Visited the rental firm on Tuesday. They hire radio-controlled drones to clubs, schools and first-time pilots, and theirs come back with broken corners. They want a four-rotor X-frame drone, 550 mm diagonally between motors. With their partner branches they would take 1,000 a year. It is a middle-priced product.

What they need:

- It carries 0.3 kg under the belly: a block up to 50 mm high, held by their own straps (16 x 1.5 mm).
- Ready to fly, without payload, it weighs under 1 kg, the band their insurance covers.
- Full thrust is at least twice the loaded weight, and it hovers loaded for 8 minutes on one pack.
- It uses the packs they own: 11.1 V, 2,200 mAh, 20C (40C in bursts), 75 x 34 x 26 mm, 145 g, with T-plugs, plus on the crossbar. Their receivers are 23 x 18 x 8 mm and run on 5 V.
- It goes into their cases with propellers on: 720 x 720 x 160 mm inside.
- A hard landing puts 25 N on one foot, upward or sideways. Nothing may break.
- Counter staff replace a damaged corner, motor included, in 20 minutes with hand tools and no soldering.
- A beginner can tell front from rear at 50 m.
- It warns of a low pack, then lands before the pack is ruined. The motors stop if the radio link is lost.
- It flies in dry weather, from dusty grass.

On our side, we have the usual model-aircraft maker's shop: printing, turning and milling, sheet and tube work, routing, small moulding presses and electronics assembly. Outside suppliers do castings, forgings, stampings, extrusions, heat treatment, plating and bare circuit boards.

The designer's answer:

## What a hirer does to it

I budget 875 g ready to fly. With 0.3 kg of payload that is 1.175 kg, or 11.5 N. Twice that is 23 N, so each rotor must pull 5.8 N; I design for 6.5 N. The hard landing is the other case: 25 N on one foot, far out on an arm.

I draw the drone on its back, standing on its spinner nuts, because the arms and their clamps go in from the belly side. Along an arm, u runs outward, v across, and w from the tube's axis toward the belly.

## Propeller size decides the flight time

Loaded hover takes 2.88 N a rotor. A 254 mm disc needs 14 W ideally, or about 31 W from the pack at 60 % rotor and 75 % motor efficiency. Four rotors take 125 W. With 80 % of the pack's 24.4 Wh that gives 9.4 minutes. An 8 inch propeller needs a quarter more power and gives 7.5, so it fails.

The case would admit a 12 inch propeller. At equal thrust, though, torque grows with diameter. At 6.5 N and 6,700 rpm the 10 inch one needs about 79 W, or 0.113 N m; 12 inch would need 0.135 N m and a heavier motor. I take 10 x 4.5 inch, which leaves 135 mm between neighbouring discs.

## Motors without gears

A geared motor could be smaller, but adds teeth for a blade strike to break. I use a direct-drive outrunner with a 22 mm stator and a 28 mm bell. At 720 rpm/V it gives 0.0133 N m/A: 0.12 N m at 9 A, above the 0.113 needed, and 0.24 N m at the controller's 18 A limit.

Thrust pulls the shaft against an E-clip and shim on the lower of two 683 bearings. Their centres are 16.5 mm apart. The 2.99 mm shaft slides through both by hand, so no pressing force crosses the balls. Torque bypasses it, going from magnets to flux ring, bell cap, bolted adapter and propeller. Clockwise rotors have left-hand studs, so drag tightens every nut.

## Arms that come off one at a time

A flat one-piece frame is cheap, but one broken arm scraps it. It is also soft: a 30 x 3 mm laminate arm would bend about 50 mm at full thrust. A 13 x 11 mm carbon tube has a second moment of area of 683 mm4. Over the 231 mm from clamp to motor it bends 6.5 x 231³ / (3 x 80,000 x 683) = 0.5 mm. An aluminium tube of that size weighs 22 g against 12.7 g.

With about 0.11 kg effective at its end, the arm rings near 55 Hz. Hover starts at 64 Hz. That margin is thin, and the rotors pass through 55 Hz as they spool up. The first arm's frequency must be measured before release, and the tube's plies changed if it comes near 64 Hz.

The two centre plates could clamp the tubes directly and save four caps, but lifting one plate would free all four arms. Instead each tube lies in its own root clamp, under its own cap, and stays held with the belly plate off.

A landing puts 25 x 194 = 4,850 N mm on that 14 mm long clamp, which pries at its ends with about 520 N. Two M2.5 screws at 0.25 N m hold about 1,000 N. A sideways landing drags at the ball's underside and twists the tube with 25 x 78 = 1,950 N mm. Friction at 0.15 holds just that, so a dowel backs it up: alone it takes 325 N, or 130 MPa on the tube's wall, under half of what carbon laminate bears. The clamp's posts also space the plates, 17 mm apart.

## Feet that land crooked

Legs on the centre plates would spare the arms. Standing 45 mm out, they would tip the drone at about 20 degrees. I put the feet at u = 231, under the motor mounts, where it tips at about 60. The price is 25 x 187 / 105 = 45 MPa of bending in the tube. Even tripled at the dowel hole, that is less than half of the 300 MPa or so that such a tube stands.

Each foot is a 46 mm foam ball, which slides over grass where a peg would dig in. It sits on two 3 mm laminate legs. A sideways 25 N gives 48 MPa across their screw holes, about half of what phenolic laminate bears. The balls reach 68 mm below the belly plate, to make room for the payload.

Straps laid across the belly plate itself would cross the leads, which loop up to 10 mm out of its opening, and the block would press on them. A slotted payload plate therefore stands over the loops on 12 mm spacers. The 1.5 mm straps pass behind it, with 0.5 mm to spare.

## Pack, current and leads

The pack lies on a deck above the centre, leaving the belly free. Full throttle draws 4 x 9 = 36 A of its 44 A. Peaks of 72 A stay under its 88 A burst and the plug's 100 A. The power board is laid for 72 A.

Speed controllers at the centre would sit in still air. I tie them to the legs, in the propellers' wash. Red, black and signal leads run inside each tube, with a rubber grommet at both ends. Red ends in a bullet plug and black in a socket, so they can't be swapped.

The flight board rides on foam. It sounds a buzzer below 10.5 V and lands the drone below 9.9 V. The receiver's failsafe stops all four motors.

## How 1,000 a year shapes the pieces

Plates, deck and legs are routed from phenolic laminate, with no tooling to pay for; inside corners keep at least 1 mm radius for the cutter. Clamps, caps and mounts are milled from 6061-T6. The motor's aluminium parts are turned, then milled. We buy the wound stators, magnets and bearings.

Propellers are what hirers break most, so moulds pay. They are glass-filled nylon, with a 0.8 mm edge that the melt can fill. The front pair is orange and the rear pair black. The feet are moulded foam, orange in front and black at the rear like the propellers above them. A spare arm must therefore match its corner in colour as well as in thread.

## Building it and swapping a corner

Each arm is built complete: tube, mount, motor, legs, controller and foot. The root clamps, power board and flight board go on the top plate. The arms are laid in, capped and plugged in, then the belly plate closes the centre and the payload plate goes over it. Deck, pack and propellers come last.

For a swap, staff take off the pack, the deck (four screws), the payload and belly plates (eight together) and one root cap (two), and pull three plugs. The spacers are glued to the payload plate, so that none gets lost. The signal plug passes a notch in the power board.

## Check against the brief

The model that follows lacks three changes, and they hold up its release: longer legs, guards on the unfused leads, and the tying-in of the leads called for under dusty grass.

- **Motor diagonal:** met, 2 x 275 = 550 mm.
- **Payload:** met on a flat floor, missed on grass. There are 54.5 mm between the payload plate and the ground. A 50 mm block and its strap take 51.5 mm, or 53.2 mm if the block lies on the plate's screw heads. That can leave little over 1 mm, so on grass or in a hard landing the block touches down too. The legs must grow, for which the case has 16 mm of height left, and their sums be redone.
- **Mass:** met on the budget, 875 g; the first one must be weighed.
- **Thrust:** 26 N, or 2.3 times the loaded weight, by calculation; to be tested.
- **Hover:** about 9.4 minutes; to be tested.
- **Packs and receiver:** met for the packs, which have their place and a matching plug. The receiver fits and gets its 5 V, but must send all channels on one lead with our small plug; to be tested with theirs. The firm has to tell us whether they do; if not, we must add an adapter.
- **Case:** met, 643 x 643 x 144 mm.
- **Hard landing:** tube, legs and clamp screws hold by calculation. The root cap's thin crown, 1.8 mm, has still to be worked out under its screws' pull; it and the foam's glue joint are to be tested.
- **Corner swap:** no soldering; the 20 minutes are to be tested.
- **Front from rear at 50 m:** to be tested. Orange feet at all four corners could blur the difference, so the rear feet are black.
- **Low pack and lost link:** provided for; to be tested. A lost link in the air means a fall, which could hurt someone below. A label on each arm warns never to fly the drone over people.
- **Dusty grass:** missed as it stands. The motors are open for cooling, and how they bear the dust is to be tested. The controllers' leads loop up to 25 mm out past the legs, where long grass can catch them. The loops must be tied in against the legs, so that a snag can't tear one off and stop a motor. Their way has to be worked out first: the black lead leaves its controller only 8 mm from the level at which it enters the tube, so a plain turn back would bend it to a radius of 4 mm.
- **Price:** not costed; that is due before release.

Two more weak spots remain. There is no main fuse, because a blown one would stop all four motors in flight; the T-plug is the only isolator. A lead crushed in a crash could therefore start a fire, so each arm's red lead has its own 20 A fuse just inside the tube's root end, where there is room and it leaves with the arm. A short can draw the pack's 88 A burst, over four times that rating. A fuse that blew in flight would still bring the drone down; that it passes the 18 A peaks has to be tested. The pack's own leads, and the short ends from the power board to the fuses, stay without one, as is usual on models. That fire risk stays open until they are guarded against crushing. And the controllers have no low-voltage cut-off, so the pack depends on the flight board.

design.py (build123d, millimetres) builds the pieces and their assembly, and ends with product, the parts list, where each made piece names the folder of its shop programs. Its other words: bodies: what moves as one, the first standing still; joins: how the copies of a body hold; joints: a tree, each at 0 in the pose drawn; cables: drawn only; order: each copy with the way it comes from, and how far; show: about six seconds of the product at work; yearly: how many are made in a year; spec: the ratings, loads, sizes and flows of such a product; drives: what moves each axis; tools: tool points with their payload; balances: it walks, flies, swims or balances. Part 1 of 2:

FILE: design.py
"""550 mm X quadcopter with carbon tube arms, lying on its back on its four spinner nuts.

On an arm, u runs outward, v across, and w from the tube's axis toward the belly.
Motor and propeller pieces have z along the thrust, from the motor's mounting face.
"""
import math

from build123d import *


# Layout
MOTOR_U = 550 / 2
ARM_ANGLES = (45, 135, 225, 315)
ROTORS = ("rear right", "rear left", "front left", "front right")
BLADE_ANGLES = (-51, 44, -40, 38)
M3_CLEAR, M25_CLEAR, M2_CLEAR, LOCK_NUT_T, LEG_WASHER_T = 3.4, 2.9, 2.4, 4, 0.5

SHEET = 1.5
PLATE_U, PLATE_EAR, PLATE_WAIST = 45.5, 20.5, 41
PLATE_R, INSIDE_R = 3.5, 1.5
PLATE_SCREW_U, PLATE_SCREW_V = 37, 16
CROSS_LENGTH, CROSS_WIDTH, OPENING_WIDTH = 58, 12, 26
SLOT_U, SLOT_V, SLOT_LENGTH, SLOT_WIDTH = 21.5, 16, 19, 2
PAYLOAD_PLATE, PAYLOAD_GAP = (84, 42), 12  # the lead loops take up to 10 of the gap, and the straps 1.5

# Carbon tube and its split clamps
TUBE_D = 13
TUBE_WALL = 1
ROOT_H, CLAMP_H = 8.5, 9  # half heights of the root clamp and of the mount's clamp
SPLIT = 0.5  # gap that the screws draw shut
ROOT_LENGTH, ROOT_WIDTH = 14, 2 * PLATE_EAR
ROOT_CAP_WIDTH, ROOT_CAP_PLAY, ROOT_LEAD_IN = 25, 0.2, 0.5  # the cap lies between the root clamp's posts, clear of them and of the belly plate
ROOT_SCREW_V, ROOT_BORE_D, ROOT_BORE_DEPTH = 9, 5, 2.7  # M2.5, close to the tube so that the crowns hardly bend
POST_THREAD, POCKET_R = 7.5, 2.2
BUSH_BORE, BUSH_LENGTH, BUSH_FLANGE, BUSH_GRIP = 9, 4, 0.8, 0.3  # keep the wires off the tube's edges
FUSE_AT, FUSE_D, FUSE_LENGTH = (36, -1, 2.7), 5.2, 14  # in the red lead, sleeved and glued to the tube's wall
LABEL_U, LABEL_LENGTH, LABEL_ARC, LABEL_T = 70, 60, 160, 0.1
DOWEL_D, DOWEL_LENGTH, DOWEL_SEAT, DOWEL_CLEAR = 2.5, 5, 2.48, 2.6  # clocks the tube
DOWEL_PILOT = 1  # the root's dowel also locates its clamp in the top plate

# Motor mount
BLOCK_U, BLOCK_LENGTH, MOUNT_WIDTH = 240, 16, 33
MOUNT_FACE_W, MOUNT_T = -1.5, 3
SHAFT_HOLE_D = 8
MOTOR_HOLES = ((19, 45), (16, 135))  # 16 x 19 M3 cross of 28 mm outrunners: spacing, angle
SPARE_SPACING, SPARE_D = 25, 2
WIRE_SLOT_U, WIRE_SLOT = 261, (11, 4.5)
WINDOW = (5, 17)  # at the tube's mouth
CAP_WIDTH, CAP_SCREW_V, CAP_BORE_D, CAP_BORE_DEPTH = 32.6, 10.5, 6, 3.2
LEG_SCREW_PITCH, LEG_SCREW_W = 9, -4
LEG_THREAD, LEG_DRILL = 6.5, 8  # depths
TUBE_START, TUBE_END = PLATE_SCREW_U - ROOT_LENGTH / 2, BLOCK_U + BLOCK_LENGTH / 2

# Legs and feet
BALL_D, BALL_U, BALL_W = 46, 231, 55
LEG_FOOT_W, LEG_KNEE_W, LEG_FRONT, LEG_R = -8, 20, 9, 2
LEG_T = 3
LEG_SHOULDER_W, LEG_NECK_W, TONGUE, SLIT_DEPTH = 27, 37, 10, 7.5
LEG_WINDOW_W, LEG_WINDOW = 18, (7, 12)

# Outrunner, 12 teeth and 14 magnets
MOTOR_D = 28
BASE_T, BASE_CHAMFER, BASE_SHOULDER_D, BASE_BORE = 5, 1.5, 11, 6
NOTCHES, NOTCH_R, NOTCH_WIDTH = 4, 8, 6.5  # open at the rim, so that air enters above the mount; one passes the phase wires
BEARING_D, BEARING_T, BEARING_SEAT, BEARING_TOP = 7, 3, 6.99, 19.5  # 683 in an N7 seat
STATOR_D, STATOR_BORE, STATOR_Z, STACK = 22, 9, 8, 10
TEETH, TOOTH, YOKE_D, TOOTH_TIP, TIP_ANGLE = 12, 1.7, 12, 0.8, 23
COIL_RADII, COIL_WIDTHS, COIL_END = (6.2, 10), (2.9, 4.8), 1.8
GLUE = 0.04
MAGNETS, AIR_GAP, MAGNET_WIDTH, MAGNET_PLAY = 14, 0.5, 4.3, 0.1
RING_BORE, RING_Z, RING_TOP, RING_LEAD_IN = 26, 5.5, 22.5, 0.8
BELL_Z, BELL_RIM, BELL_TOP, BELL_FLAT_D = 20.5, 23.2, 24.5, 21
SKIRT_Z, SKIRT_BORE = 16.5, 23.5  # the cap's skirt carries the flux ring, and its teeth space the magnets
BELL_BOSS_D, HUB_D, HUB_TOP, HUB_PLAY = 4.2, 9, 30, 0.03
VENT_R, VENT_WIDTH, VENT_ARC = 9.1, 4.5, 60  # between the adapter's screws, through cap and adapter alike
BEARING_BORE, SHAFT_PLAY = 3, 0.01  # the shaft slides through both inner rings by hand, so that no pressing force crosses the balls
SHAFT_D, SHAFT_SEAT, SHAFT_END, SHAFT_TOP = BEARING_BORE - SHAFT_PLAY, 2.97, -2.4, 29
SEAT_DRILL, SEAT_RUN_OUT, KNOCK_OUT_D, SHAFT_CONE = 2.8, 0.5, 1.5, 0.9  # the shaft is pressed home on its seat's flat floor
SHAFT_FLAT, FLAT_Z, GRUB_Z, GRUB_LENGTH = 0.25, 24.8, 26.75, 3
SHIM_T, CLIP_T, CLIP_GROOVE_D, CLIP_GROOVE = 0.5, 0.6, 2.3, 0.65  # DIN 6799 2.3
END_FLOAT = 0.15  # of the rotor; the sizes from the seat's floor to the clip stray by 0.14 at most
LEAD_IN = 0.3

# Propeller adapter and nut
FLANGE_D, FLANGE_T, ADAPTER_PCD, ADAPTER_SCREWS = 20, 2, 16, 3
ADAPTER_D, ADAPTER_POCKET, PROP_SEAT = 11.5, 6, 35
STUD_D, STUD_PITCH, STUD_THREAD_Z, STUD_TOP = 5, 0.8, 40.5, 50.5  # M5; the nut clamps hubs of 6 to 8 mm
WASHER_T = 1
NUT_D, NUT_LENGTH, NUT_BARREL, NUT_TIP_D = 12, 17, 4, 2.5
NUT_THREAD, NUT_DRILL, TOMMY_Z, TOMMY_D = 8.8, 10.2, 12.5, 2.5

# Propeller, 10 x 4.5 inch
PROP_D, PROP_PITCH = 254, 114.3
PROP_HUB_D, PROP_HUB_T, PROP_BORE, PROP_DRAFT = 13, 8, 5.1, 1
BLADE_EDGE = 0.8  # a land that the melt fills
BLADE = (  # radius, leading edge, trailing edge, height of the chord's middle, thickness, share of the full pitch
    (2, 4.5, -4.5, 0, 4.4, 0),
    (11, 4.7, -4.5, 0, 4.2, 0.06),
    (20, 6.3, -4.7, -0.5, 3.5, 0.48),
    (29, 8.7, -6, -1.3, 2.8, 0.88),
    (38, 10.7, -9, -1.8, 2.3, 1),
    (47, 12.1, -11.9, -1.8, 2, 1),
    (56, 13, -13.4, -1.5, 1.8, 1),
    (65, 13.5, -14, -1.2, 1.7, 1),
    (74, 13.6, -14.1, -0.9, 1.6, 1),
    (83, 13.3, -13.7, -0.6, 1.5, 1),
    (92, 12.7, -12.9, -0.3, 1.4, 1),
    (101, 11.7, -11.7, 0, 1.3, 1),
    (110, 10.2, -10.2, 0.2, 1.2, 1),
    (119, 8.1, -8.1, 0.4, 1.1, 1),
    (128, 5.2, -5.2, 0.6, 1, 1),
)
CAMBER, BLADE_TIP_R = 0.045, 12
AIRFOIL = ((0, 0), (0.1, 0.65), (0.3, 1), (0.5, 0.85), (0.75, 0.45), (1, 0))  # share of the chord, of the thickness

# Speed controller: x across the arm, y toward the belly, z outward
ESC_V, ESC_W = 2, 16.5
SLEEVE_X, SLEEVE_Z, SLEEVE_WALL, SLEEVE_R = (-23, 24), (-2.4, 3.9), 0.4, 2.4
SLEEVE_MOUTH, SLEEVE_MOUTH_Z, SLEEVE_NECK_R, SLEEVE_GRIP, SLEEVE_TAPER = (17, 2.6), 1.8, 2, 0.08, 8
ESC_SIZE, ESC_T, BOARD_R = (45, 22), 1.2, 1.5  # the board reaches over both legs
PHASE_X, PHASE_PITCH, SUPPLY_X, SUPPLY_Y, WIRE_HOLE = 20, 7, -11.8, 8.8, 1.75
SIGNAL_X, SIGNAL_Y = -18.1, -7.1
FET_X, FET_SIZE = 13.8, (3.3, 3.3, 0.8)  # PowerPAK 1212-8S
SPREADER_X, SPREADER_SIZE = 6, (24, 18, 1.2)  # lies on one leg
BUMPER_AT, BUMPER_D, BUMPER_T = (-19.4, 6), (6, 5), 2  # lies on the other leg
CAPACITOR_Y, CAPACITOR_Z, CAPACITOR_D, CAPACITOR_LENGTH = -1.5, 2.5, 8, 12  # lies in a notch of the board, clear of leg and tie
CAPACITOR_NOTCH, CAPACITOR_PITCH, CAPACITOR_LEAD_D, CAPACITOR_HOLE_X, CAPACITOR_HOLE = 8.5, 3.5, 0.6, -8.8, 0.8
BULLET_UW, BULLET_V = ((260.5, 1.2), (256.5, 2), (252.5, 1)), 14
BULLET_D, BULLET_LENGTH, BULLET_PIN, BULLET_PIN_LENGTH, BULLET_SLIT, BULLET_GRIP = 3, 9, 2, 6, 0.3, 0.01
TIE_W, TIE_WIDTH, TIE_T, TIE_HEAD = 21, 2.5, 1, 4.4
ESC_U = BLOCK_U + LEG_FRONT - SLEEVE_Z[0]

# Board stack, receiver and battery
BOARD, BOARD_T, STACK_PITCH, STACK_HOLE, STACK_R = 52, 1.6, 45, 3.2, 3  # M3 on 45 x 45
SPACER_D, SPACER_T, STANDOFF_AF, STANDOFF_LENGTH, STANDOFF_STUD, STANDOFF_THREAD = 6, 3, 5.5, 18, 6, 7
PLUG_WAY = (4, 12)  # notch in the power board before each tube, which passes a signal plug
PLUS_PADS = ((7, -10.5), (-17, 8), (-12, 2), (7, -4))
MINUS_PADS = ((-4, 4), (-4, 12), (-7, -2), (2, -9.5))
TERMINAL_COLLAR, TERMINAL_LENGTH, TERMINAL_TAIL = 1, 7, (1.6, 2.4)  # bullet pins and sockets that stand on the power board
BATTERY_PADS, BATTERY_HOLE = ((-8, -15), (-15, -8)), 3
SENSE_PAD = (17, -9)
FLIGHT_PAD_AT, FLIGHT_PAD = 14, (10, 10, 8)  # soft foam: the board rides at about 45 Hz, under the rotors' 64 to 112 Hz
SOCKET_SIZE, SOCKET_U = (4, 7, 4.2), 25  # JST GH, 3 poles
SIGNAL_POLES, SERIAL_POLES = 3, 4  # the serial socket has a pole more, so that no lead with 5 V mates with it
SOCKET_V, RECEIVER_SOCKET_V, SENSE_SOCKET_V, SERIAL_SOCKET_V = 7, -13, -9, -9
PLUG_SIZE, PLUG_LATCH, PLUG_DEPTH, PLUG_GRIP, PLUG_PITCH = (5.7, 5, 3), (2.2, 3, 4.15), 3.2, 0.04, 1.25
RECEIVER_AT, RECEIVER_SIZE, RECEIVER_PAD = (12, 8.5), (23, 18, 8), (20, 15, 1)
DECK, DECK_WINDOW, DECK_WINDOW_X = (84, 38), (14, 24), 14
BATTERY_SIZE, BATTERY_PAD, BATTERY_R = (75, 34, 26), (54, 30, 3), 3
STRAP_WIDTH, STRAP_T = 20, 1.2
T_PLUG_SECTION, T_SOCKET_LENGTH, T_PLUG_LENGTH, T_BLADE, T_POLES = (7.5, 13), 12, 8, (7, 4, 1), 6.5
T_PLUG_X, T_PLUG_Y, T_PLUG_W = -4, -26.5, -43  # outside the deck, with a finger's room over and under it

# Levels
MOTOR_W = MOUNT_FACE_W - MOUNT_T
NUT_Z = PROP_SEAT + PROP_HUB_T + WASHER_T
AXIS_Z = NUT_Z + NUT_LENGTH - MOTOR_W
TOP_PLATE_W = -ROOT_H - SHEET
PAYLOAD_W = ROOT_H + SHEET + PAYLOAD_GAP
POWER_W = -ROOT_H + SPACER_T
FLIGHT_W = TOP_PLATE_W - FLIGHT_PAD[2]
DECK_W = TOP_PLATE_W - STANDOFF_LENGTH
BATTERY_W = DECK_W - SHEET - BATTERY_PAD[2]
ROOT_CAP_H = ROOT_H - ROOT_CAP_PLAY
MAGNET_TOP = STATOR_Z + STACK
SHIM_Z = -END_FLOAT - SHIM_T
CLIP_Z = SHIM_Z - CLIP_T

ON_BASE = (Align.CENTER, Align.CENTER, Align.MIN)
HANGING = (Align.CENTER, Align.CENTER, Align.MAX)


def polar(radius, angle):
    return radius * math.cos(math.radians(angle)), radius * math.sin(math.radians(angle))


def turned(x, y, angle):
    c, s = polar(1, angle)
    return x * c - y * s, x * s + y * c


PLATE_SCREWS = [turned(PLATE_SCREW_U, side * PLATE_SCREW_V, a) for a in range(0, 360, 90) for side in (-1, 1)]
PAYLOAD_SCREWS = [(x, y) for x, y in PLATE_SCREWS if abs(x) > abs(y)]  # long ones, through payload plate and belly plate
BELLY_SCREWS = [(x, y) for x, y in PLATE_SCREWS if abs(x) < abs(y)]
STACK_SCREWS = [turned(STACK_PITCH / 2, STACK_PITCH / 2, a) for a in range(0, 360, 90)]
ROOT_DOWELS = [polar(PLATE_SCREW_U, a) for a in range(0, 360, 90)]
STANDOFF_SIDES = (-1, 1, -1, 1)  # the side of each root clamp that carries the battery deck
DECK_SCREWS = [turned(PLATE_SCREW_U, side * PLATE_SCREW_V, a) for a, side in zip(ARM_ANGLES, STANDOFF_SIDES)]
MOTOR_SCREWS = [polar(side * spacing / 2, angle) for spacing, angle in MOTOR_HOLES for side in (-1, 1)]
MOUNT_SCREWS = [(MOTOR_U - BLOCK_U + x, -y) for x, y in MOTOR_SCREWS]
SPARE_HOLES = [(MOTOR_U - BLOCK_U + x, -y) for x, y in (polar(side * SPARE_SPACING / 2, MOTOR_HOLES[1][1]) for side in (-1, 1))]
ADAPTER_HOLES = [polar(ADAPTER_PCD / 2, k * 360 / ADAPTER_SCREWS) for k in range(ADAPTER_SCREWS)]


def plate_outline():
    """Octagon with a square ear over each root clamp."""
    neck = PLATE_WAIST * math.sqrt(2) - PLATE_EAR
    ear = ((neck, -PLATE_EAR), (PLATE_U, -PLATE_EAR), (PLATE_U, PLATE_EAR), (neck, PLATE_EAR))
    with BuildSketch() as outline:
        Polygon(*[turned(x, y, a) for a in range(0, 360, 90) for x, y in ear], align=None)
        fillet(outline.vertices(), PLATE_R)
    return outline.sketch


def plate_opening(swelling):
    """Cross-shaped wire opening; the belly plate's swells along one diagonal."""
    x, y = CROSS_LENGTH / 2, CROSS_WIDTH / 2
    with BuildSketch() as opening:
        if swelling:
            with BuildLine():
                ThreePointArc((x, y), (0, OPENING_WIDTH / 2), (-x, y))
                Line((-x, y), (-x, -y))
                ThreePointArc((-x, -y), (0, -OPENING_WIDTH / 2), (x, -y))
                Line((x, -y), (x, y))
            make_face()
        else:
            Rectangle(CROSS_LENGTH, CROSS_WIDTH)
        Rectangle(CROSS_WIDTH, CROSS_LENGTH)
        fillet(opening.vertices(), INSIDE_R)
    return opening.sketch


def make_belly_plate():
    with BuildPart() as plate:
        with BuildSketch():
            add(plate_outline())
            add(plate_opening(True), mode=Mode.SUBTRACT)
        extrude(amount=SHEET)
        with Locations(*PLATE_SCREWS):
            Hole(M3_CLEAR / 2)
    return plate.part


def make_payload_plate():
    """Keeps the payload off the lead loops; the straps pass behind it, from slot to slot."""
    with BuildPart() as plate:
        with BuildSketch():
            RectangleRounded(*PAYLOAD_PLATE, PLATE_R)
            with GridLocations(2 * SLOT_U, 2 * SLOT_V, 2, 2):
                SlotOverall(SLOT_LENGTH, SLOT_WIDTH, mode=Mode.SUBTRACT)
        extrude(amount=SHEET)
        with Locations(*PAYLOAD_SCREWS):
            Hole(M3_CLEAR / 2)
    return plate.part


def make_top_plate():
    with BuildPart() as plate:
        with BuildSketch():
            add(plate_outline())
            add(plate_opening(False), mode=Mode.SUBTRACT)
        extrude(amount=SHEET)
        with Locations(*PLATE_SCREWS, *STACK_SCREWS):
            Hole(M3_CLEAR / 2)
        with Locations(*ROOT_DOWELS):
            Hole(DOWEL_CLEAR / 2)
    return plate.part


def make_battery_deck():
    with BuildPart() as deck:
        with BuildSketch():
            RectangleRounded(*DECK, PLATE_R)
            with GridLocations(2 * DECK_WINDOW_X, 0, 2, 1):
                RectangleRounded(*DECK_WINDOW, PLATE_R, mode=Mode.SUBTRACT)
            with GridLocations(0, DECK[1], 1, 2):  # a waist for the strap
                RectangleRounded(STRAP_WIDTH + 2 * INSIDE_R, DECK[1] - BATTERY_SIZE[1], INSIDE_R, mode=Mode.SUBTRACT)
        extrude(amount=SHEET)
        with Locations(*DECK_SCREWS):
            Hole(M3_CLEAR / 2)
    return deck.part


def root_outline():
    with BuildSketch() as outline:
        RectangleRounded(ROOT_LENGTH, ROOT_WIDTH, 0.5)
    return outline.sketch


def make_root_clamp():
    """A saddle for the tube, between two tapped posts that space the centre plates; the origin lies on the tube's axis."""
    side = ROOT_CAP_WIDTH / 2 + ROOT_CAP_PLAY
    with BuildPart() as clamp:
        extrude(root_outline(), amount=ROOT_H, both=True)
        with BuildSketch(Plane.YZ):
            Polygon((0, -SPLIT / 2), (side, -SPLIT / 2), (side, ROOT_H - ROOT_LEAD_IN), (side + ROOT_LEAD_IN, ROOT_H), (0, ROOT_H), align=None)
            mirror(about=Plane.YZ)
            Circle(TUBE_D / 2)
        extrude(amount=ROOT_LENGTH, both=True, mode=Mode.SUBTRACT)
        with GridLocations(0, 2 * PLATE_SCREW_V, 1, 2):
            Hole(2.5 / 2)
        for face in (Plane.XY, Plane.XY.reverse()):
            with Locations(face.offset(ROOT_H)):
                with GridLocations(0, 2 * PLATE_SCREW_V, 1, 2):
                    Cylinder(3 / 2, POST_THREAD, align=HANGING, mode=Mode.SUBTRACT)  # M3
        with GridLocations(0, 2 * ROOT_SCREW_V, 1, 2):
            Hole(2.5 / 2)  # M2.5
        Hole(DOWEL_SEAT / 2)
    return clamp.part


def clamp_cap(length, width, height, screw_v, clear, bore_d, bore_depth):
    with BuildPart() as cap:
        with BuildSketch(Plane.XY.offset(SPLIT / 2)):
            RectangleRounded(length, width, 0.5)
        extrude(amount=height - SPLIT / 2)
        Cylinder(TUBE_D / 2, 2 * length, rotation=(0, 90, 0), mode=Mode.SUBTRACT)
        with Locations((0, -screw_v, height), (0, screw_v, height)):
            CounterBoreHole(clear / 2, bore_d / 2, bore_depth)
    return cap.part


def make_root_cap():
    return clamp_cap(ROOT_LENGTH, ROOT_CAP_WIDTH, ROOT_CAP_H, ROOT_SCREW_V, M25_CLEAR, ROOT_BORE_D, ROOT_BORE_DEPTH)


def mount_outline():
    reach = MOTOR_U - BLOCK_U
    with BuildSketch() as outline:
        with BuildLine():
            Polyline((reach, MOUNT_WIDTH / 2), (-BLOCK_LENGTH / 2, MOUNT_WIDTH / 2), (-BLOCK_LENGTH / 2, -MOUNT_WIDTH / 2), (reach, -MOUNT_WIDTH / 2))
            ThreePointArc((reach, -MOUNT_WIDTH / 2), (reach + MOUNT_WIDTH / 2, 0), (reach, MOUNT_WIDTH / 2))
        make_face()
        fillet(outline.vertices().group_by(Axis.X)[0], 0.5)
    return outline.sketch


def mount_openings():
    with BuildSketch() as openings:
        with Locations(((BLOCK_LENGTH + WINDOW[0]) / 2, 0)):
            RectangleRounded(*WINDOW, POCKET_R)
        with Locations((WIRE_SLOT_U - BLOCK_U, 0)):
            SlotOverall(*WIRE_SLOT, rotation=90)
    return openings.sketch


def make_motor_mount():
    """Saddle for the tube and plate for the motor; the origin lies on the tube's axis, in the saddle's middle."""
    with BuildPart() as mount:
        with BuildSketch(Plane.XY.offset(-CLAMP_H)):
            add(mount_outline())
            split(bisect_by=Plane.YZ.offset(BLOCK_LENGTH / 2), keep=Keep.BOTTOM)
        extrude(amount=CLAMP_H - SPLIT / 2)
        with BuildSketch(Plane.XY.offset(MOTOR_W)):
            add(mount_outline())
            add(mount_openings(), mode=Mode.SUBTRACT)
        extrude(amount=MOUNT_T)
        Cylinder(TUBE_D / 2, BLOCK_LENGTH + WINDOW[0], rotation=(0, 90, 0), mode=Mode.SUBTRACT)
        with Locations((MOTOR_U - BLOCK_U, 0)):
            Hole(SHAFT_HOLE_D / 2)
        with Locations(*MOUNT_SCREWS):
            Hole(M3_CLEAR / 2)
        with Locations(*SPARE_HOLES):
            Hole(SPARE_D / 2)
        with GridLocations(0, 2 * CAP_SCREW_V, 1, 2):
            Hole(3 / 2)  # M3
        Hole(DOWEL_SEAT / 2)
        for side in (-1, 1):
            with Locations(Plane((0, side * MOUNT_WIDTH / 2, LEG_SCREW_W), x_dir=(1, 0, 0), z_dir=(0, side, 0))):
                with GridLocations(LEG_SCREW_PITCH, 0, 2, 1):
                    Cylinder(3 / 2, LEG_THREAD, align=HANGING, mode=Mode.SUBTRACT)  # M3
                    Cylinder(2.5 / 2, LEG_DRILL, align=HANGING, mode=Mode.SUBTRACT)
    return mount.part


def make_mount_cap():
    return clamp_cap(BLOCK_LENGTH, CAP_WIDTH, CLAMP_H, CAP_SCREW_V, M3_CLEAR, CAP_BORE_D, CAP_BORE_DEPTH)


def make_leg_plate():
    """x runs along the arm from the saddle's middle, y toward the belly."""
    back, tongue = -BLOCK_LENGTH / 2, BALL_U - BLOCK_U
    with BuildPart() as leg:
        with BuildSketch() as outline:
            Polygon((back, LEG_FOOT_W), (LEG_FRONT, LEG_FOOT_W), (LEG_FRONT, LEG_SHOULDER_W), (tongue + TONGUE / 2, LEG_NECK_W), (tongue + TONGUE / 2, BALL_W),
                    (tongue - TONGUE / 2, BALL_W), (tongue - TONGUE / 2, LEG_NECK_W), (back, LEG_KNEE_W), align=None)
            fillet(outline.vertices(), LEG_R)
            with Locations((0, LEG_WINDOW_W)):
                RectangleRounded(*LEG_WINDOW, INSIDE_R, mode=Mode.SUBTRACT)
        extrude(amount=LEG_T)
        with Locations((-LEG_SCREW_PITCH / 2, LEG_SCREW_W), (LEG_SCREW_PITCH / 2, LEG_SCREW_W)):
            Hole(M3_CLEAR / 2)
    return leg.part


def make_ball_foot():
    with BuildPart() as ball:
        Sphere(BALL_D / 2)
        with GridLocations(0, MOUNT_WIDTH + LEG_T, 1, 2):  # slits for the legs' tongues
            Box(TONGUE, LEG_T, BALL_D / 2, align=HANGING, mode=Mode.SUBTRACT)
        with Locations(*[(0, side * (MOUNT_WIDTH + BALL_D / 4) / 2, -SLIT_DEPTH) for side in (-1, 1)]):  # no feather edge at their mouths
            Box(TONGUE, BALL_D / 4, BALL_D / 2, align=HANGING, mode=Mode.SUBTRACT)
    return ball.part


def base_notch():
    with BuildSketch() as notch:
        with Locations((-NOTCH_R - MOTOR_D / 4, 0)):
            RectangleRounded(MOTOR_D / 2, NOTCH_WIDTH, POCKET_R)
    return notch.sketch


def make_motor_base():
    r, seat, tube, c = MOTOR_D / 2, BEARING_SEAT / 2, (STATOR_BORE - GLUE) / 2, LEAD_IN
    with BuildPart() as base:
        with BuildSketch(Plane.XZ):
            Polygon((seat + c, 0), (r - BASE_CHAMFER, 0), (r, BASE_CHAMFER), (r, BASE_T), (BASE_SHOULDER_D / 2, BASE_T), (BASE_SHOULDER_D / 2, STATOR_Z),
                    (tube, STATOR_Z), (tube, BEARING_TOP - c), (tube - c, BEARING_TOP), (seat + c, BEARING_TOP), (seat, BEARING_TOP - c),
                    (seat, BEARING_TOP - BEARING_T), (BASE_BORE / 2, BEARING_TOP - BEARING_T), (BASE_BORE / 2, BEARING_T), (seat, BEARING_T), (seat, c), align=None)
        revolve()
        with Locations(*MOTOR_SCREWS):
            Hole(3 / 2)  # M3
        with BuildSketch():
            with PolarLocations(0, NOTCHES):
                add(base_notch())
        extrude(amount=BASE_T, mode=Mode.SUBTRACT)
    return base.part


def sector(inner, outer, angle):
    with BuildSketch() as shape:
        with BuildLine():
            a = CenterArc((0, 0), inner, -angle / 2, angle)
            b = CenterArc((0, 0), outer, -angle / 2, angle)
            Line(a @ 0, b @ 0)
            Line(a @ 1, b @ 1)
        make_face()
    return shape.sketch


def make_stator_core():
    with BuildPart() as core:
        with BuildSketch(Plane.XY.offset(STATOR_Z)):
            Circle(YOKE_D / 2)
            with PolarLocations(0, TEETH):
                Rectangle((STATOR_D - TOOTH_TIP) / 2, TOOTH, align=(Align.MIN, Align.CENTER))
                add(sector(STATOR_D / 2 - TOOTH_TIP, STATOR_D / 2, TIP_ANGLE))
            Circle(STATOR_BORE / 2, mode=Mode.SUBTRACT)
        extrude(amount=STACK)
    return core.part


def make_stator_winding():
    middle = STATOR_Z + STACK / 2
    with BuildPart() as coil:
        for radius, width in zip(COIL_RADII, COIL_WIDTHS):
            with BuildSketch(Plane((radius, 0, middle), x_dir=(0, 1, 0), z_dir=(1, 0, 0))):
                RectangleRounded(width, STACK + 2 * COIL_END, 1.2)
        loft()
        with Locations((0, 0, middle)):
            Box(STATOR_D, TOOTH, STACK, mode=Mode.SUBTRACT)
    with BuildPart() as winding:
        with PolarLocations(0, TEETH):
            add(coil.part)
        with BuildSketch(Plane.XY.offset(STATOR_Z - COIL_END + 0.3)):  # wires from coil to coil
            Circle(COIL_RADII[0] + 1.3)
            Circle(COIL_RADII[0] + 0.3, mode=Mode.SUBTRACT)
        extrude(amount=1)
    return winding.part


def make_magnet():
    with BuildPart() as magnet:
        with BuildSketch(Plane.XY.offset(STATOR_Z)):
            add(sector(STATOR_D / 2 + AIR_GAP, (RING_BORE - GLUE) / 2, 360 / MAGNETS))
            Rectangle(MOTOR_D, MAGNET_WIDTH, mode=Mode.INTERSECT)
        extrude(amount=STACK)
    return magnet.part


def make_flux_ring():
    r, bore, c = MOTOR_D / 2, RING_BORE / 2, LEAD_IN
    with BuildPart() as ring:
        with BuildSketch(Plane.XZ):
            Polygon((bore + c, RING_Z), (r, RING_Z), (r, RING_TOP), (bore + c, RING_TOP), (bore, RING_TOP - c), (bore, RING_Z + RING_LEAD_IN), align=None)
        revolve()
    return ring.part


def vent():
    with BuildLine() as middle:
        CenterArc((0, 0), VENT_R, (360 / ADAPTER_SCREWS - VENT_ARC) / 2, VENT_ARC)
    with BuildSketch() as slot:
        SlotArc(middle.edge(), VENT_WIDTH)
    return slot.sketch


def make_bell_cap():
    r, spigot, skirt, hub, boss = MOTOR_D / 2, (RING_BORE - GLUE) / 2, SKIRT_BORE / 2, (HUB_D - HUB_PLAY) / 2, BELL_BOSS_D / 2
    seat, reamed, c = SHAFT_SEAT / 2, SHAFT_TOP - SEAT_RUN_OUT, LEAD_IN
    with BuildPart() as cap:
        with BuildSketch(Plane.XZ):
            Polygon((seat + c, BEARING_TOP), (boss, BEARING_TOP), (boss, BELL_Z), (skirt, BELL_Z), (skirt, SKIRT_Z), (spigot - c, SKIRT_Z), (spigot, SKIRT_Z + c),
                    (spigot, RING_TOP), (r, RING_TOP), (r, BELL_RIM), (BELL_FLAT_D / 2, BELL_TOP), (hub, BELL_TOP), (hub, HUB_TOP - c), (hub - c, HUB_TOP),
                    (KNOCK_OUT_D / 2, HUB_TOP), (KNOCK_OUT_D / 2, SHAFT_TOP), (SEAT_DRILL / 2, SHAFT_TOP), (SEAT_DRILL / 2, reamed), (seat, reamed),
                    (seat, BEARING_TOP + c), align=None)
        revolve()
        with BuildSketch(Plane.XY.offset(SKIRT_Z)):  # a seat for each magnet
            with PolarLocations(spigot, MAGNETS):
                Rectangle(MAGNET_WIDTH, MAGNET_WIDTH + MAGNET_PLAY)
        extrude(amount=MAGNET_TOP - SKIRT_Z, mode=Mode.SUBTRACT)
        with BuildSketch():
            with PolarLocations(0, ADAPTER_SCREWS):
                add(vent())
        extrude(amount=HUB_TOP, mode=Mode.SUBTRACT)
        with Locations(*ADAPTER_HOLES):
            Cylinder(2 / 2, HUB_TOP, align=ON_BASE, mode=Mode.SUBTRACT)  # M2
        with Locations((0, 0, GRUB_Z)):
            Cylinder(2.5 / 2, HUB_D, rotation=(0, -90, 0), align=ON_BASE, mode=Mode.SUBTRACT)  # M2.5
    return cap.part


def make_motor_shaft():
    r, c = SHAFT_D / 2, LEAD_IN
    with BuildPart() as shaft:
        with BuildSketch(Plane.XZ):
            Polygon((0, SHAFT_END), (r - c, SHAFT_END), (r, SHAFT_END + c), (r, SHAFT_TOP - SHAFT_CONE), (r - c, SHAFT_TOP), (0, SHAFT_TOP), align=None)
        revolve()
        with BuildSketch(Plane.XY.offset(CLIP_Z)):
            Circle(SHAFT_D)
            Circle(CLIP_GROOVE_D / 2, mode=Mode.SUBTRACT)
        extrude(amount=CLIP_GROOVE, mode=Mode.SUBTRACT)
        with Locations((SHAFT_FLAT - SHAFT_D / 2, 0, FLAT_Z)):
            Box(SHAFT_D, SHAFT_D, SHAFT_TOP, align=(Align.MAX, Align.CENTER, Align.MIN), mode=Mode.SUBTRACT)
    return shaft.part


def make_propeller_adapter():
    flange, boss, pilot, stud, c = FLANGE_D / 2, ADAPTER_D / 2, HUB_D / 2, STUD_D / 2, LEAD_IN
    with BuildPart() as adapter:
        with BuildSketch(Plane.XZ):
            Polygon((0, BELL_TOP + ADAPTER_POCKET), (pilot, BELL_TOP + ADAPTER_POCKET), (pilot, BELL_TOP + c), (pilot + c, BELL_TOP), (flange, BELL_TOP),
                    (flange, BELL_TOP + FLANGE_T), (boss, BELL_TOP + FLANGE_T), (boss, PROP_SEAT), (stud, PROP_SEAT),
                    (stud, STUD_TOP - 2 * c), (stud - 2 * c, STUD_TOP), (0, STUD_TOP), align=None)
        revolve()
        with BuildSketch():  # the flange is cut back to three lobes, which leave the bell's vents open
            with PolarLocations(0, ADAPTER_SCREWS):
                add(vent())
        extrude(amount=PROP_SEAT, mode=Mode.SUBTRACT)
        with Locations(*ADAPTER_HOLES):
            Cylinder(M2_CLEAR / 2, PROP_SEAT, align=ON_BASE, mode=Mode.SUBTRACT)
    return adapter.part


def make_spinner_nut():
    r, c = NUT_D / 2, LEAD_IN
    with BuildPart() as nut:
        with BuildSketch(Plane.XZ):
            with BuildLine():
                Polyline((NUT_TIP_D / 2, NUT_LENGTH), (0, NUT_LENGTH), (0, NUT_DRILL), (4.2 / 2, NUT_DRILL), (4.2 / 2, NUT_THREAD),
                         (STUD_D / 2, NUT_THREAD), (STUD_D / 2, 0), (r - c, 0), (r, c), (r, NUT_BARREL))  # M5
                TangentArc((r, NUT_BARREL), (NUT_TIP_D / 2, NUT_LENGTH), tangent=(0, 1))
            make_face()
        revolve()
        with Locations((0, 0, TOMMY_Z)):
            Cylinder(TOMMY_D / 2, 2 * NUT_D, rotation=(0, 90, 0), mode=Mode.SUBTRACT)
    return nut.part


# Clockwise rotors have left-hand threads, so that the propeller's drag tightens the nut.

def make_left_hand_adapter():
    return make_propeller_adapter()


def make_left_hand_nut():
    return make_spinner_nut()


def blade_line(row, side):
    """Points of a blade section from its leading edge: side 1 is the suction face, -1 the pressure face, 0 the camber line."""
    radius, lead, trail, height, thickness, share = row
    chord = lead - trail
    rise = share * chord * PROP_PITCH / (2 * math.pi * radius)
    return [(lead - s * chord, height + rise * (0.5 - s) + share * CAMBER * chord * 4 * s * (1 - s) + side * (BLADE_EDGE + (thickness - BLADE_EDGE) * t) / 2)
            for s, t in AIRFOIL]


def make_propeller_ccw():
    """Turns anticlockwise, seen from the side that it pulls toward."""
    with BuildPart() as blade:
        for row in BLADE:
            with BuildSketch(Plane.YZ.offset(row[0])):
                with BuildLine():
                    back = Spline(*blade_line(row, 1))
                    face = Spline(*blade_line(row, -1))
                    Line(back @ 0, face @ 0)
                    Line(back @ 1, face @ 1)
                make_face()
        loft()
        with BuildSketch():
            with Locations((PROP_D / 2 - BLADE_TIP_R, 0)):
                Rectangle(2 * BLADE_TIP_R, 4 * BLADE_TIP_R, align=(Align.MIN, Align.CENTER))
                Circle(BLADE_TIP_R, mode=Mode.SUBTRACT)
                Rectangle(BLADE_TIP_R / 2, 4 * BLADE_TIP_R, align=(Align.MIN, Align.CENTER), mode=Mode.SUBTRACT)
        extrude(amount=PROP_HUB_T, both=True, mode=Mode.SUBTRACT)
    r, h = PROP_HUB_D / 2, PROP_HUB_T / 2
    lean = h * math.tan(math.radians(PROP_DRAFT))
    with BuildPart() as propeller:
        with BuildSketch(Plane.XZ):
            Polygon((0, -h), (r - lean, -h), (r, 0), (r - lean, h), (0, h), align=None)
        revolve()
        with PolarLocations(0, 2):
            add(blade.part)
        Hole(PROP_BORE / 2)
    return propeller.part


def make_propeller_cw():
    with BuildPart() as propeller:
        add(mirror(make_propeller_ccw(), Plane.XZ, mode=Mode.PRIVATE))
    return propeller.part


PHASE_PADS = [(PHASE_X, k * PHASE_PITCH) for k in (-1, 0, 1)]
SUPPLY_PADS = [(SUPPLY_X, SUPPLY_Y), (SUPPLY_X, -SUPPLY_Y)]
CAPACITOR_PADS = [(CAPACITOR_HOLE_X, CAPACITOR_Y + side * CAPACITOR_PITCH / 2) for side in (1, -1)]
CAPACITOR_X = CAPACITOR_LENGTH - ESC_SIZE[0] / 2


def controller_outline():
    with BuildSketch() as outline:
        RectangleRounded(*ESC_SIZE, BOARD_R)
        with Locations((-ESC_SIZE[0] / 2, CAPACITOR_Y)):
            RectangleRounded(2 * CAPACITOR_LENGTH, CAPACITOR_NOTCH, 1, mode=Mode.SUBTRACT)
    return outline.sketch


def make_controller_board():
    with BuildPart() as board:
        extrude(controller_outline(), amount=ESC_T)
        with Locations(*PHASE_PADS, *SUPPLY_PADS):
            Hole(WIRE_HOLE / 2)
        with Locations(*CAPACITOR_PADS):
            Hole(CAPACITOR_HOLE / 2)
    return board.part


def power_outline():
    with BuildSketch() as outline:
        RectangleRounded(BOARD, BOARD, STACK_R)
        with PolarLocations(BOARD / 2, len(ARM_ANGLES)):
            RectangleRounded(2 * PLUG_WAY[0], PLUG_WAY[1], 1, mode=Mode.SUBTRACT)
    return outline.sketch


def make_power_board():
    with BuildPart() as board:
        extrude(power_outline(), amount=BOARD_T)
        with Locations(*STACK_SCREWS):
            Hole(STACK_HOLE / 2)
        with Locations(*PLUS_PADS, *MINUS_PADS):
            Hole(WIRE_HOLE / 2)
        with Locations(*BATTERY_PADS):
            Hole(BATTERY_HOLE / 2)
    return board.part


def pad(length, width, thickness, radius=BOARD_R):
    with BuildPart() as sheet:
        with BuildSketch():
            RectangleRounded(length, width, radius)
        extrude(amount=thickness)
    return sheet.part


def make_flight_board():
    return pad(BOARD, BOARD, BOARD_T, STACK_R)


def make_flight_pad():
    return pad(*FLIGHT_PAD)


def make_heat_spreader():
    return pad(*SPREADER_SIZE)


def make_battery_pad():
    return pad(*BATTERY_PAD, BATTERY_R)


def make_receiver_pad():
    return pad(*RECEIVER_PAD)


# Bought parts

def block(size, radius=0):
    with BuildPart() as part:
        Box(*size, align=ON_BASE)
        if radius:
            fillet(part.edges(), radius)
    return part.part


def ring(outside, bore, height):
    with BuildPart() as part:
        Cylinder(outside / 2, height, align=ON_BASE)
        Hole(bore / 2)
    return part.part


def make_arm_tube():
    """Comes from the tube's maker cut to length, with its two dowel holes."""
    with BuildPart() as tube:
        with BuildSketch(Plane.YZ):
            Circle(TUBE_D / 2)
            Circle(TUBE_D / 2 - TUBE_WALL, mode=Mode.SUBTRACT)
        extrude(amount=TUBE_END - TUBE_START)
        with Locations(*[(u - TUBE_START, 0, 0) for u in (PLATE_SCREW_U, BLOCK_U)]):
            Cylinder(DOWEL_CLEAR / 2, TUBE_D, align=HANGING, mode=Mode.SUBTRACT)
    return tube.part


def make_lead_fuse():
    """Lies along x, from its root end."""
    with BuildPart() as lead_fuse:
        Cylinder(FUSE_D / 2, FUSE_LENGTH, rotation=(0, 90, 0), align=ON_BASE)
    return lead_fuse.part


def make_warning_label():
    """Printed film, bent round the tube's upper side; z runs along the tube."""
    with BuildPart() as label:
        with BuildSketch():
            add(sector(TUBE_D / 2, TUBE_D / 2 + LABEL_T, LABEL_ARC))
        extrude(amount=LABEL_LENGTH)
    return label.part


def socket_screw(d, length, head_d, head_h, key, button=False):
    with BuildPart() as screw:
        with BuildSketch(Plane.XZ):
            with BuildLine():
                Polyline((0, head_h), (0, -length), (d / 2, -length), (d / 2, 0), (head_d / 2, 0), (head_d / 2, 0.25))
                if button:
                    RadiusArc((head_d / 2, 0.25), (key * 0.6, head_h), -head_d / 2)
                    Line((key * 0.6, head_h), (0, head_h))
                else:
                    Polyline((head_d / 2, 0.25), (head_d / 2, head_h * 0.9), (head_d * 0.45, head_h), (0, head_h))
            make_face()
        revolve()
        with BuildSketch(Plane.XY.offset(head_h)):
            RegularPolygon(key / 2, 6, major_radius=False)
        extrude(amount=-0.55 * head_h, mode=Mode.SUBTRACT)
    return screw.part


def button_screw(length):
    return socket_screw(3, length, 5.7, 1.65, 2, button=True)  # ISO 7380 M3


def cap_screw(length):
    return socket_screw(3, length, 5.5, 3, 2.5)  # ISO 4762 M3


def make_grub_screw():
    with BuildPart() as screw:
        Cylinder(2.5 / 2, GRUB_LENGTH, align=HANGING)
        with BuildSketch():
            RegularPolygon(1.3 / 2, 6, major_radius=False)
        extrude(amount=-1.2, mode=Mode.SUBTRACT)
    return screw.part


def make_lock_nut():
    with BuildPart() as nut:
        with BuildSketch():
            RegularPolygon(5.5 / 2, 6, major_radius=False)
        extrude(amount=2.4)
        Cylinder(5.2 / 2, LOCK_NUT_T, align=ON_BASE)
        Hole(3 / 2)
    return nut.part


def make_standoff():
    with BuildPart() as standoff:
        with BuildSketch():
            RegularPolygon(STANDOFF_AF / 2, 6, major_radius=False)
        extrude(amount=STANDOFF_LENGTH)
        Cylinder(3 / 2, STANDOFF_STUD, align=HANGING)
        with Locations((0, 0, STANDOFF_LENGTH)):
            Hole(3 / 2, STANDOFF_THREAD)
    return standoff.part


def make_dowel():
    with BuildPart() as dowel:
        Cylinder(DOWEL_D / 2, DOWEL_LENGTH, align=ON_BASE)
        chamfer(dowel.edges().filter_by(GeomType.CIRCLE), 0.2)
    return dowel.part


def make_tube_bush():
    """Its flange lies on the tube's end, at z = 0."""
    with BuildPart() as bush:
        Cylinder(TUBE_D / 2, BUSH_FLANGE, align=ON_BASE)
        Cylinder(TUBE_D / 2 - TUBE_WALL + BUSH_GRIP / 2, BUSH_LENGTH, align=HANGING)
        Hole(BUSH_BORE / 2)
    return bush.part


def make_bullet_plug():
    """The halves meet at z = 0."""
    with BuildPart() as plug:
        Cylinder(BULLET_D / 2, BULLET_LENGTH - BULLET_PIN_LENGTH, align=ON_BASE)
        Cylinder((BULLET_PIN + BULLET_GRIP) / 2, BULLET_PIN_LENGTH, align=HANGING)
        Box(BULLET_SLIT, BULLET_D, BULLET_PIN_LENGTH, align=HANGING, mode=Mode.SUBTRACT)
    return plug.part


def make_bullet_socket():
    with BuildPart() as socket:
        Cylinder(BULLET_D / 2, BULLET_LENGTH, align=HANGING)
        Cylinder(BULLET_PIN / 2, BULLET_PIN_LENGTH, align=HANGING, mode=Mode.SUBTRACT)
    return socket.part


def make_minus_pin():
    """Stands on the power board, at z = 0."""
    with BuildPart() as pin:
        Cylinder(BULLET_D / 2, TERMINAL_COLLAR, align=ON_BASE)
        Cylinder(TERMINAL_TAIL[0] / 2, TERMINAL_TAIL[1], align=HANGING)
        with Locations((0, 0, TERMINAL_COLLAR)):
            Cylinder((BULLET_PIN + BULLET_GRIP) / 2, BULLET_PIN_LENGTH, align=ON_BASE)
            Box(BULLET_SLIT, BULLET_D, BULLET_PIN_LENGTH, align=ON_BASE, mode=Mode.SUBTRACT)
    return pin.part


def make_plus_socket():
    """Stands on the power board, at z = 0."""
    with BuildPart() as socket:
        Cylinder(BULLET_D / 2, TERMINAL_LENGTH, align=ON_BASE)
        Cylinder(TERMINAL_TAIL[0] / 2, TERMINAL_TAIL[1], align=HANGING)
        with Locations((0, 0, TERMINAL_LENGTH)):
            Hole(BULLET_PIN / 2, BULLET_PIN_LENGTH)
    return socket.part


def make_e_clip():
    with BuildPart() as clip:
        with BuildSketch():
            Circle(6 / 2)
            Circle(CLIP_GROOVE_D / 2, mode=Mode.SUBTRACT)
            Rectangle(6, 1.95, align=(Align.MIN, Align.CENTER), mode=Mode.SUBTRACT)
        extrude(amount=CLIP_T)
    return clip.part


def make_capacitor():
    """Lies along -x from its base, with both leads bent down."""
    reach = CAPACITOR_HOLE_X - CAPACITOR_X
    with BuildPart() as can:
        Cylinder(CAPACITOR_D / 2, CAPACITOR_LENGTH, rotation=(0, -90, 0), align=ON_BASE)
        fillet(can.edges().filter_by(GeomType.CIRCLE), 0.5)
        for y in (-CAPACITOR_PITCH / 2, CAPACITOR_PITCH / 2):
            with BuildLine():
                FilletPolyline((0, y, 0), (reach, y, 0), (reach, y, -CAPACITOR_Z), radius=CAPACITOR_LEAD_D)
            with BuildSketch(Plane.YZ):
                with Locations((y, 0)):
                    Circle(CAPACITOR_LEAD_D / 2)
            sweep()
    return can.part


def make_bumper():
    with BuildPart() as bumper:
        Cone(BUMPER_D[1] / 2, BUMPER_D[0] / 2, BUMPER_T, align=HANGING)
    return bumper.part


def sleeve_body(inset):
    """Flat over the board, and swelling over the capacitor."""
    width, height = ESC_SIZE[1] + 2 * SLEEVE_WALL - SLEEVE_GRIP, SLEEVE_Z[1] - SLEEVE_Z[0]
    swell = CAPACITOR_D / 2 + SLEEVE_WALL - inset
    with BuildPart() as body:
        with BuildSketch(Plane.YZ.offset(SLEEVE_X[0])):
            with Locations((0, sum(SLEEVE_Z) / 2)):
                RectangleRounded(width - 2 * inset, height - 2 * inset, SLEEVE_R - inset)
        extrude(amount=SLEEVE_X[1] - SLEEVE_X[0] - inset)
        fillet(body.faces().sort_by(Axis.X)[-1].edges(), SLEEVE_NECK_R - inset)
        with Locations((CAPACITOR_X, CAPACITOR_Y, CAPACITOR_Z)):
            Cylinder(swell, CAPACITOR_X - SLEEVE_X[0], rotation=(0, -90, 0), align=ON_BASE)
            Cone(swell, swell - SLEEVE_TAPER / 2 + SLEEVE_WALL, SLEEVE_TAPER, rotation=(0, 90, 0), align=ON_BASE)
    return body.part


def make_shrink_sleeve():
    """Open at the supply end, and shrunk down round the phase wires."""
    with BuildPart() as sleeve:
        add(sleeve_body(0))
        add(sleeve_body(SLEEVE_WALL), mode=Mode.SUBTRACT)
        with BuildSketch(Plane.YZ.offset(PHASE_X)):
            with Locations((0, SLEEVE_MOUTH_Z)):
                RectangleRounded(*SLEEVE_MOUTH, 1)
        extrude(amount=SLEEVE_X[1], mode=Mode.SUBTRACT)
    return sleeve.part


def make_cable_tie():
    """Through both legs' windows and round the speed controller; x is u, y is v."""
    window, leg = BLOCK_U + LEG_WINDOW[0] / 2, MOUNT_WIDTH / 2 + LEG_T
    back, front = (ESC_U + z for z in SLEEVE_Z)
    near, far = (ESC_V + x for x in SLEEVE_X)
    with BuildSketch() as loop:
        Polygon((window, leg), (window, -leg), (back, near), (front, near), (front, far), (back, far), align=None)
        fillet(loop.vertices().group_by(Axis.Y)[-1], SLEEVE_NECK_R)
    with BuildPart() as tie:
        with BuildSketch():
            add(loop.sketch)
            offset(amount=TIE_T)
            add(loop.sketch, mode=Mode.SUBTRACT)
        extrude(amount=TIE_WIDTH / 2, both=True)
        with Locations(((back + front) / 2, near)):
            Box(TIE_HEAD, TIE_HEAD, TIE_HEAD, align=(Align.CENTER, Align.MAX, Align.CENTER))
    return tie.part


def gh_socket(poles):
    """Its mouth lies at x = 0 and faces +x."""
    wider = (poles - SIGNAL_POLES) * PLUG_PITCH
    with BuildPart() as socket:
        Box(SOCKET_SIZE[0], SOCKET_SIZE[1] + wider, SOCKET_SIZE[2], align=(Align.MAX, Align.CENTER, Align.MIN))
        with Locations((0, 0, SOCKET_SIZE[2] / 2)):
            Box(PLUG_DEPTH, PLUG_SIZE[1] + wider - PLUG_GRIP, PLUG_SIZE[2], align=(Align.MAX, Align.CENTER, Align.CENTER), mode=Mode.SUBTRACT)
    return socket.part


def make_signal_socket():
    return gh_socket(SIGNAL_POLES)


def make_serial_socket():
    return gh_socket(SERIAL_POLES)


def make_signal_plug():
    with BuildPart() as plug:
        with Locations((-PLUG_DEPTH, 0, SOCKET_SIZE[2] / 2)):
            Box(*PLUG_SIZE, align=(Align.MIN, Align.CENTER, Align.CENTER))
        with Locations((PLUG_SIZE[0] - PLUG_DEPTH, 0, (SOCKET_SIZE[2] - PLUG_SIZE[2]) / 2)):
            Box(*PLUG_LATCH, align=(Align.MAX, Align.CENTER, Align.MIN))
    return plug.part


def t_blades():
    """Deans pattern, as on the owner's packs: the T's crossbar is plus and takes the red lead, its stem is minus."""
    with BuildSketch(Plane.YZ) as blades:
        with Locations((0, -T_POLES / 2)):
            Rectangle(*T_BLADE[1:])
        with Locations((0, T_POLES / 2)):
            Rectangle(*T_BLADE[1:], rotation=90)
    return blades.sketch


def make_t_socket():
    """The battery's half; the halves meet at x = 0."""
    with BuildPart() as socket:
        Box(T_SOCKET_LENGTH, *T_PLUG_SECTION, align=(Align.MAX, Align.CENTER, Align.CENTER))
        extrude(t_blades(), amount=-T_BLADE[0], mode=Mode.SUBTRACT)
    return socket.part


def make_t_plug():
    with BuildPart() as plug:
        Box(T_PLUG_LENGTH, *T_PLUG_SECTION, align=(Align.MIN, Align.CENTER, Align.CENTER))
        extrude(t_blades(), amount=-T_BLADE[0])
    return plug.part

def make_battery_strap():
    """Round the battery, its pad and the deck; z = 0 is the deck's inner face."""
    height = SHEET + BATTERY_PAD[2] + BATTERY_SIZE[2]
    with BuildPart() as strap:
        with BuildSketch(Plane.YZ):
            with Locations((0, height / 2)):
                RectangleRounded(BATTERY_SIZE[1] + 2 * STRAP_T, height + 2 * STRAP_T, STRAP_T + 0.4)
                RectangleRounded(BATTERY_SIZE[1], height, 0.4, mode=Mode.SUBTRACT)
        extrude(amount=STRAP_WIDTH / 2, both=True)
    return strap.part


# Places
FLIP = Rot(180, 0, 0)
CENTRE = Pos(0, 0, AXIS_Z)
ARMS = [CENTRE * Rot(0, 0, a) for a in ARM_ANGLES]
HUB = ARMS[0]
MOTORS = [arm * Pos(MOTOR_U, 0, MOTOR_W) * FLIP for arm in ARMS]
BELLS = [motor * Rot(0, 0, a - blade) for motor, a, blade in zip(MOTORS, ARM_ANGLES, BLADE_ANGLES)]
PROPELLERS = [bell * Pos(0, 0, PROP_SEAT + PROP_HUB_T / 2) for bell in BELLS]
CONTROLLERS = [arm * Plane((ESC_U, ESC_V, ESC_W), x_dir=(0, 1, 0), z_dir=(1, 0, 0)).location for arm in ARMS]
SOCKET_PLACES = [*((k, SOCKET_V) for k in range(4)), (1, RECEIVER_SOCKET_V), (0, SENSE_SOCKET_V), (2, SERIAL_SOCKET_V)]  # arm, v; the last is left free for setting up
*SOCKETS, SERIAL_SOCKET = [ARMS[k] * Pos(SOCKET_U, v, FLIGHT_W - BOARD_T) * FLIP for k, v in SOCKET_PLACES]
BULLETS = [arm * Pos(u, BULLET_V, w) * Rot(90, 0, 0) for arm in ARMS for u, w in BULLET_UW]
PAD_W = POWER_W + BOARD_T
PLUS_TERMINALS, MINUS_TERMINALS = ([HUB * Pos(x, y, PAD_W) for x, y in pads] for pads in (PLUS_PADS, MINUS_PADS))
RECEIVER_W = PAD_W + RECEIVER_PAD[2]

if __name__ == "__main__":
    tube, clamp, mount, cap, leg, ball = make_arm_tube(), make_root_clamp(), make_motor_mount(), make_mount_cap(), make_leg_plate(), make_ball_foot()
    base, core, winding, magnet = make_motor_base(), make_stator_core(), make_stator_winding(), make_magnet()
    flux_ring, bell_cap, shaft, adapter, spinner = make_flux_ring(), make_bell_cap(), make_motor_shaft(), make_propeller_adapter(), make_spinner_nut()
    left_adapter, left_spinner = make_left_hand_adapter(), make_left_hand_nut()
    clockwise, anticlockwise = make_propeller_cw(), make_propeller_ccw()
    controller, transistor, capacitor, spreader = make_controller_board(), block(FET_SIZE), make_capacitor(), make_heat_spreader()
    sleeve, tie, socket, plug = make_shrink_sleeve(), make_cable_tie(), make_signal_socket(), make_signal_plug()
    outer_ring, inner_ring = ring(BEARING_D, 4.7, BEARING_T), ring(4.3, BEARING_BORE, BEARING_T)
    shim, clip, grub, washer = ring(BELL_BOSS_D, BEARING_BORE + 0.05, SHIM_T), make_e_clip(), make_grub_screw(), ring(10, 5.3, WASHER_T)
    dowel, lock_nut, spacer, standoff = make_dowel(), make_lock_nut(), ring(SPACER_D, STACK_HOLE, SPACER_T), make_standoff()
    plate_screw, stack_screw, motor_screw, deck_screw = button_screw(8), button_screw(12), button_screw(8), button_screw(6)
    clamp_screw, leg_screw, adapter_screw = cap_screw(12), cap_screw(8), socket_screw(2, 6, 3.8, 2, 1.5)
    bush, bullet_plug, bullet_socket = make_tube_bush(), make_bullet_plug(), make_bullet_socket()
    root_cap, root_screw, leg_washer = make_root_cap(), socket_screw(2.5, 12, 4.5, 2.5, 2), ring(7, 3.2, LEG_WASHER_T)
    plus_socket, minus_pin, bumper, flight_pad = make_plus_socket(), make_minus_pin(), make_bumper(), make_flight_pad()
    payload_spacer, payload_screw, lead_fuse, warning_label = ring(SPACER_D, STACK_HOLE, PAYLOAD_GAP), button_screw(20), make_lead_fuse(), make_warning_label()
    leg_holes = [arm * Pos(BLOCK_U + k * LEG_SCREW_PITCH / 2, s * (MOUNT_WIDTH / 2 + LEG_T), LEG_SCREW_W) * Rot(-s * 90, 0, 0) for arm in ARMS for s in (-1, 1) for k in (-1, 1)]
    sides, bearings = (-1, 1), (0, BEARING_TOP - BEARING_T)
    assembly = Compound(children=[
        HUB * Pos(0, 0, TOP_PLATE_W) * make_top_plate(),  # Top plate-1
        HUB * Pos(0, 0, ROOT_H) * make_belly_plate(),  # Belly plate-1
        HUB * Pos(0, 0, PAYLOAD_W) * make_payload_plate(),  # Payload plate-1
        *[HUB * Pos(x, y, ROOT_H + SHEET) * payload_spacer for x, y in PAYLOAD_SCREWS],  # Payload spacer
        *[HUB * Pos(x, y, PAYLOAD_W + SHEET) * payload_screw for x, y in PAYLOAD_SCREWS],  # Payload screw
        *[arm * Pos(PLATE_SCREW_U, 0, 0) * clamp for arm in ARMS],  # Root clamp
        *[arm * Pos(PLATE_SCREW_U, 0, 0) * root_cap for arm in ARMS],  # Root cap
        *[arm * Pos(PLATE_SCREW_U, s * ROOT_SCREW_V, ROOT_CAP_H - ROOT_BORE_DEPTH) * root_screw for arm in ARMS for s in sides],  # Root screw
        *[HUB * Pos(x, y, ROOT_H + SHEET) * plate_screw for x, y in BELLY_SCREWS],  # Plate screw
        *[arm * Pos(PLATE_SCREW_U, -s * PLATE_SCREW_V, TOP_PLATE_W) * FLIP * plate_screw for arm, s in zip(ARMS, STANDOFF_SIDES)],  # Plate screw
        *[HUB * Pos(x, y, TOP_PLATE_W) * FLIP * lock_nut for x, y in STACK_SCREWS],  # Lock nut
        *[arm * Pos(TUBE_START, 0, 0) * tube for arm in ARMS],  # Arm tube
        *[arm * Pos(*FUSE_AT) * lead_fuse for arm in ARMS],  # Lead fuse
        *[arm * Pos(LABEL_U, 0, 0) * Rot(0, 90, 0) * warning_label for arm in ARMS],  # Warning label
        *[arm * Pos(u, 0, 0) * Rot(0, turn, 0) * bush for arm in ARMS for u, turn in ((TUBE_START, -90), (TUBE_END, 90))],  # Tube bush
        *[arm * Pos(u, 0, -h) * dowel for arm in ARMS for u, h in ((PLATE_SCREW_U, ROOT_H + DOWEL_PILOT), (BLOCK_U, CLAMP_H))],  # Dowel
        *[arm * Pos(BLOCK_U, 0, 0) * mount for arm in ARMS],  # Motor mount
        *[arm * Pos(BLOCK_U, 0, 0) * cap for arm in ARMS],  # Mount cap
        *[arm * Pos(BLOCK_U, s * CAP_SCREW_V, CLAMP_H - CAP_BORE_DEPTH) * clamp_screw for arm in ARMS for s in sides],  # Clamp screw
        *[arm * Pos(BLOCK_U, v, 0) * Rot(90, 0, 0) * leg for arm in ARMS for v in (-MOUNT_WIDTH / 2, MOUNT_WIDTH / 2 + LEG_T)],  # Leg plate
        *[hole * leg_washer for hole in leg_holes],  # Leg washer
        *[hole * Pos(0, 0, LEG_WASHER_T) * leg_screw for hole in leg_holes],  # Leg screw
        *[arm * Pos(BALL_U, 0, BALL_W) * ball for arm in ARMS[:2]],  # Black foot
        *[arm * Pos(BALL_U, 0, BALL_W) * ball for arm in ARMS[2:]],  # Orange foot
        *[arm * Pos(BLOCK_U + x, y, MOUNT_FACE_W) * motor_screw for arm in ARMS for x, y in MOUNT_SCREWS],  # Motor screw
        *[motor * base for motor in MOTORS],  # Motor base
        *[motor * core for motor in MOTORS],  # Stator core
        *[motor * winding for motor in MOTORS],  # Stator winding
        *[motor * Pos(0, 0, z) * outer_ring for motor in MOTORS for z in bearings],  # Bearing outer ring
        *[bell * Pos(0, 0, z) * inner_ring for bell in BELLS for z in bearings],  # Bearing inner ring
        *[bell * shaft for bell in BELLS],  # Motor shaft
        *[bell * Pos(0, 0, SHIM_Z) * shim for bell in BELLS],  # Shim
        *[bell * Pos(0, 0, CLIP_Z) * clip for bell in BELLS],  # E-clip
        *[bell * bell_cap for bell in BELLS],  # Bell cap
        *[bell * Pos(SHAFT_FLAT - SHAFT_D / 2 - GRUB_LENGTH, 0, GRUB_Z) * Rot(0, -90, 0) * grub for bell in BELLS],  # Grub screw
        *[bell * flux_ring for bell in BELLS],  # Flux ring
        *[bell * Rot(0, 0, k * 360 / MAGNETS) * magnet for bell in BELLS for k in range(MAGNETS)],  # Magnet
        *[bell * left_adapter for bell in BELLS[::2]],  # Left-hand adapter
        *[bell * adapter for bell in BELLS[1::2]],  # Propeller adapter
        *[bell * Pos(x, y, BELL_TOP + FLANGE_T) * adapter_screw for bell in BELLS for x, y in ADAPTER_HOLES],  # Adapter screw
        PROPELLERS[0] * clockwise,  # Black propeller CW-1
        PROPELLERS[1] * anticlockwise,  # Black propeller CCW-1
        PROPELLERS[2] * clockwise,  # Orange propeller CW-1
        PROPELLERS[3] * anticlockwise,  # Orange propeller CCW-1
        *[bell * Pos(0, 0, NUT_Z - WASHER_T) * washer for bell in BELLS],  # Propeller washer
        *[bell * Pos(0, 0, NUT_Z) * left_spinner for bell in BELLS[::2]],  # Left-hand spinner nut
        *[bell * Pos(0, 0, NUT_Z) * spinner for bell in BELLS[1::2]],  # Spinner nut
        *[place * controller for place in CONTROLLERS],  # Controller board
        *[place * Pos(FET_X, y, -FET_SIZE[2]) * transistor for place in CONTROLLERS for _, y in PHASE_PADS],  # Power transistor
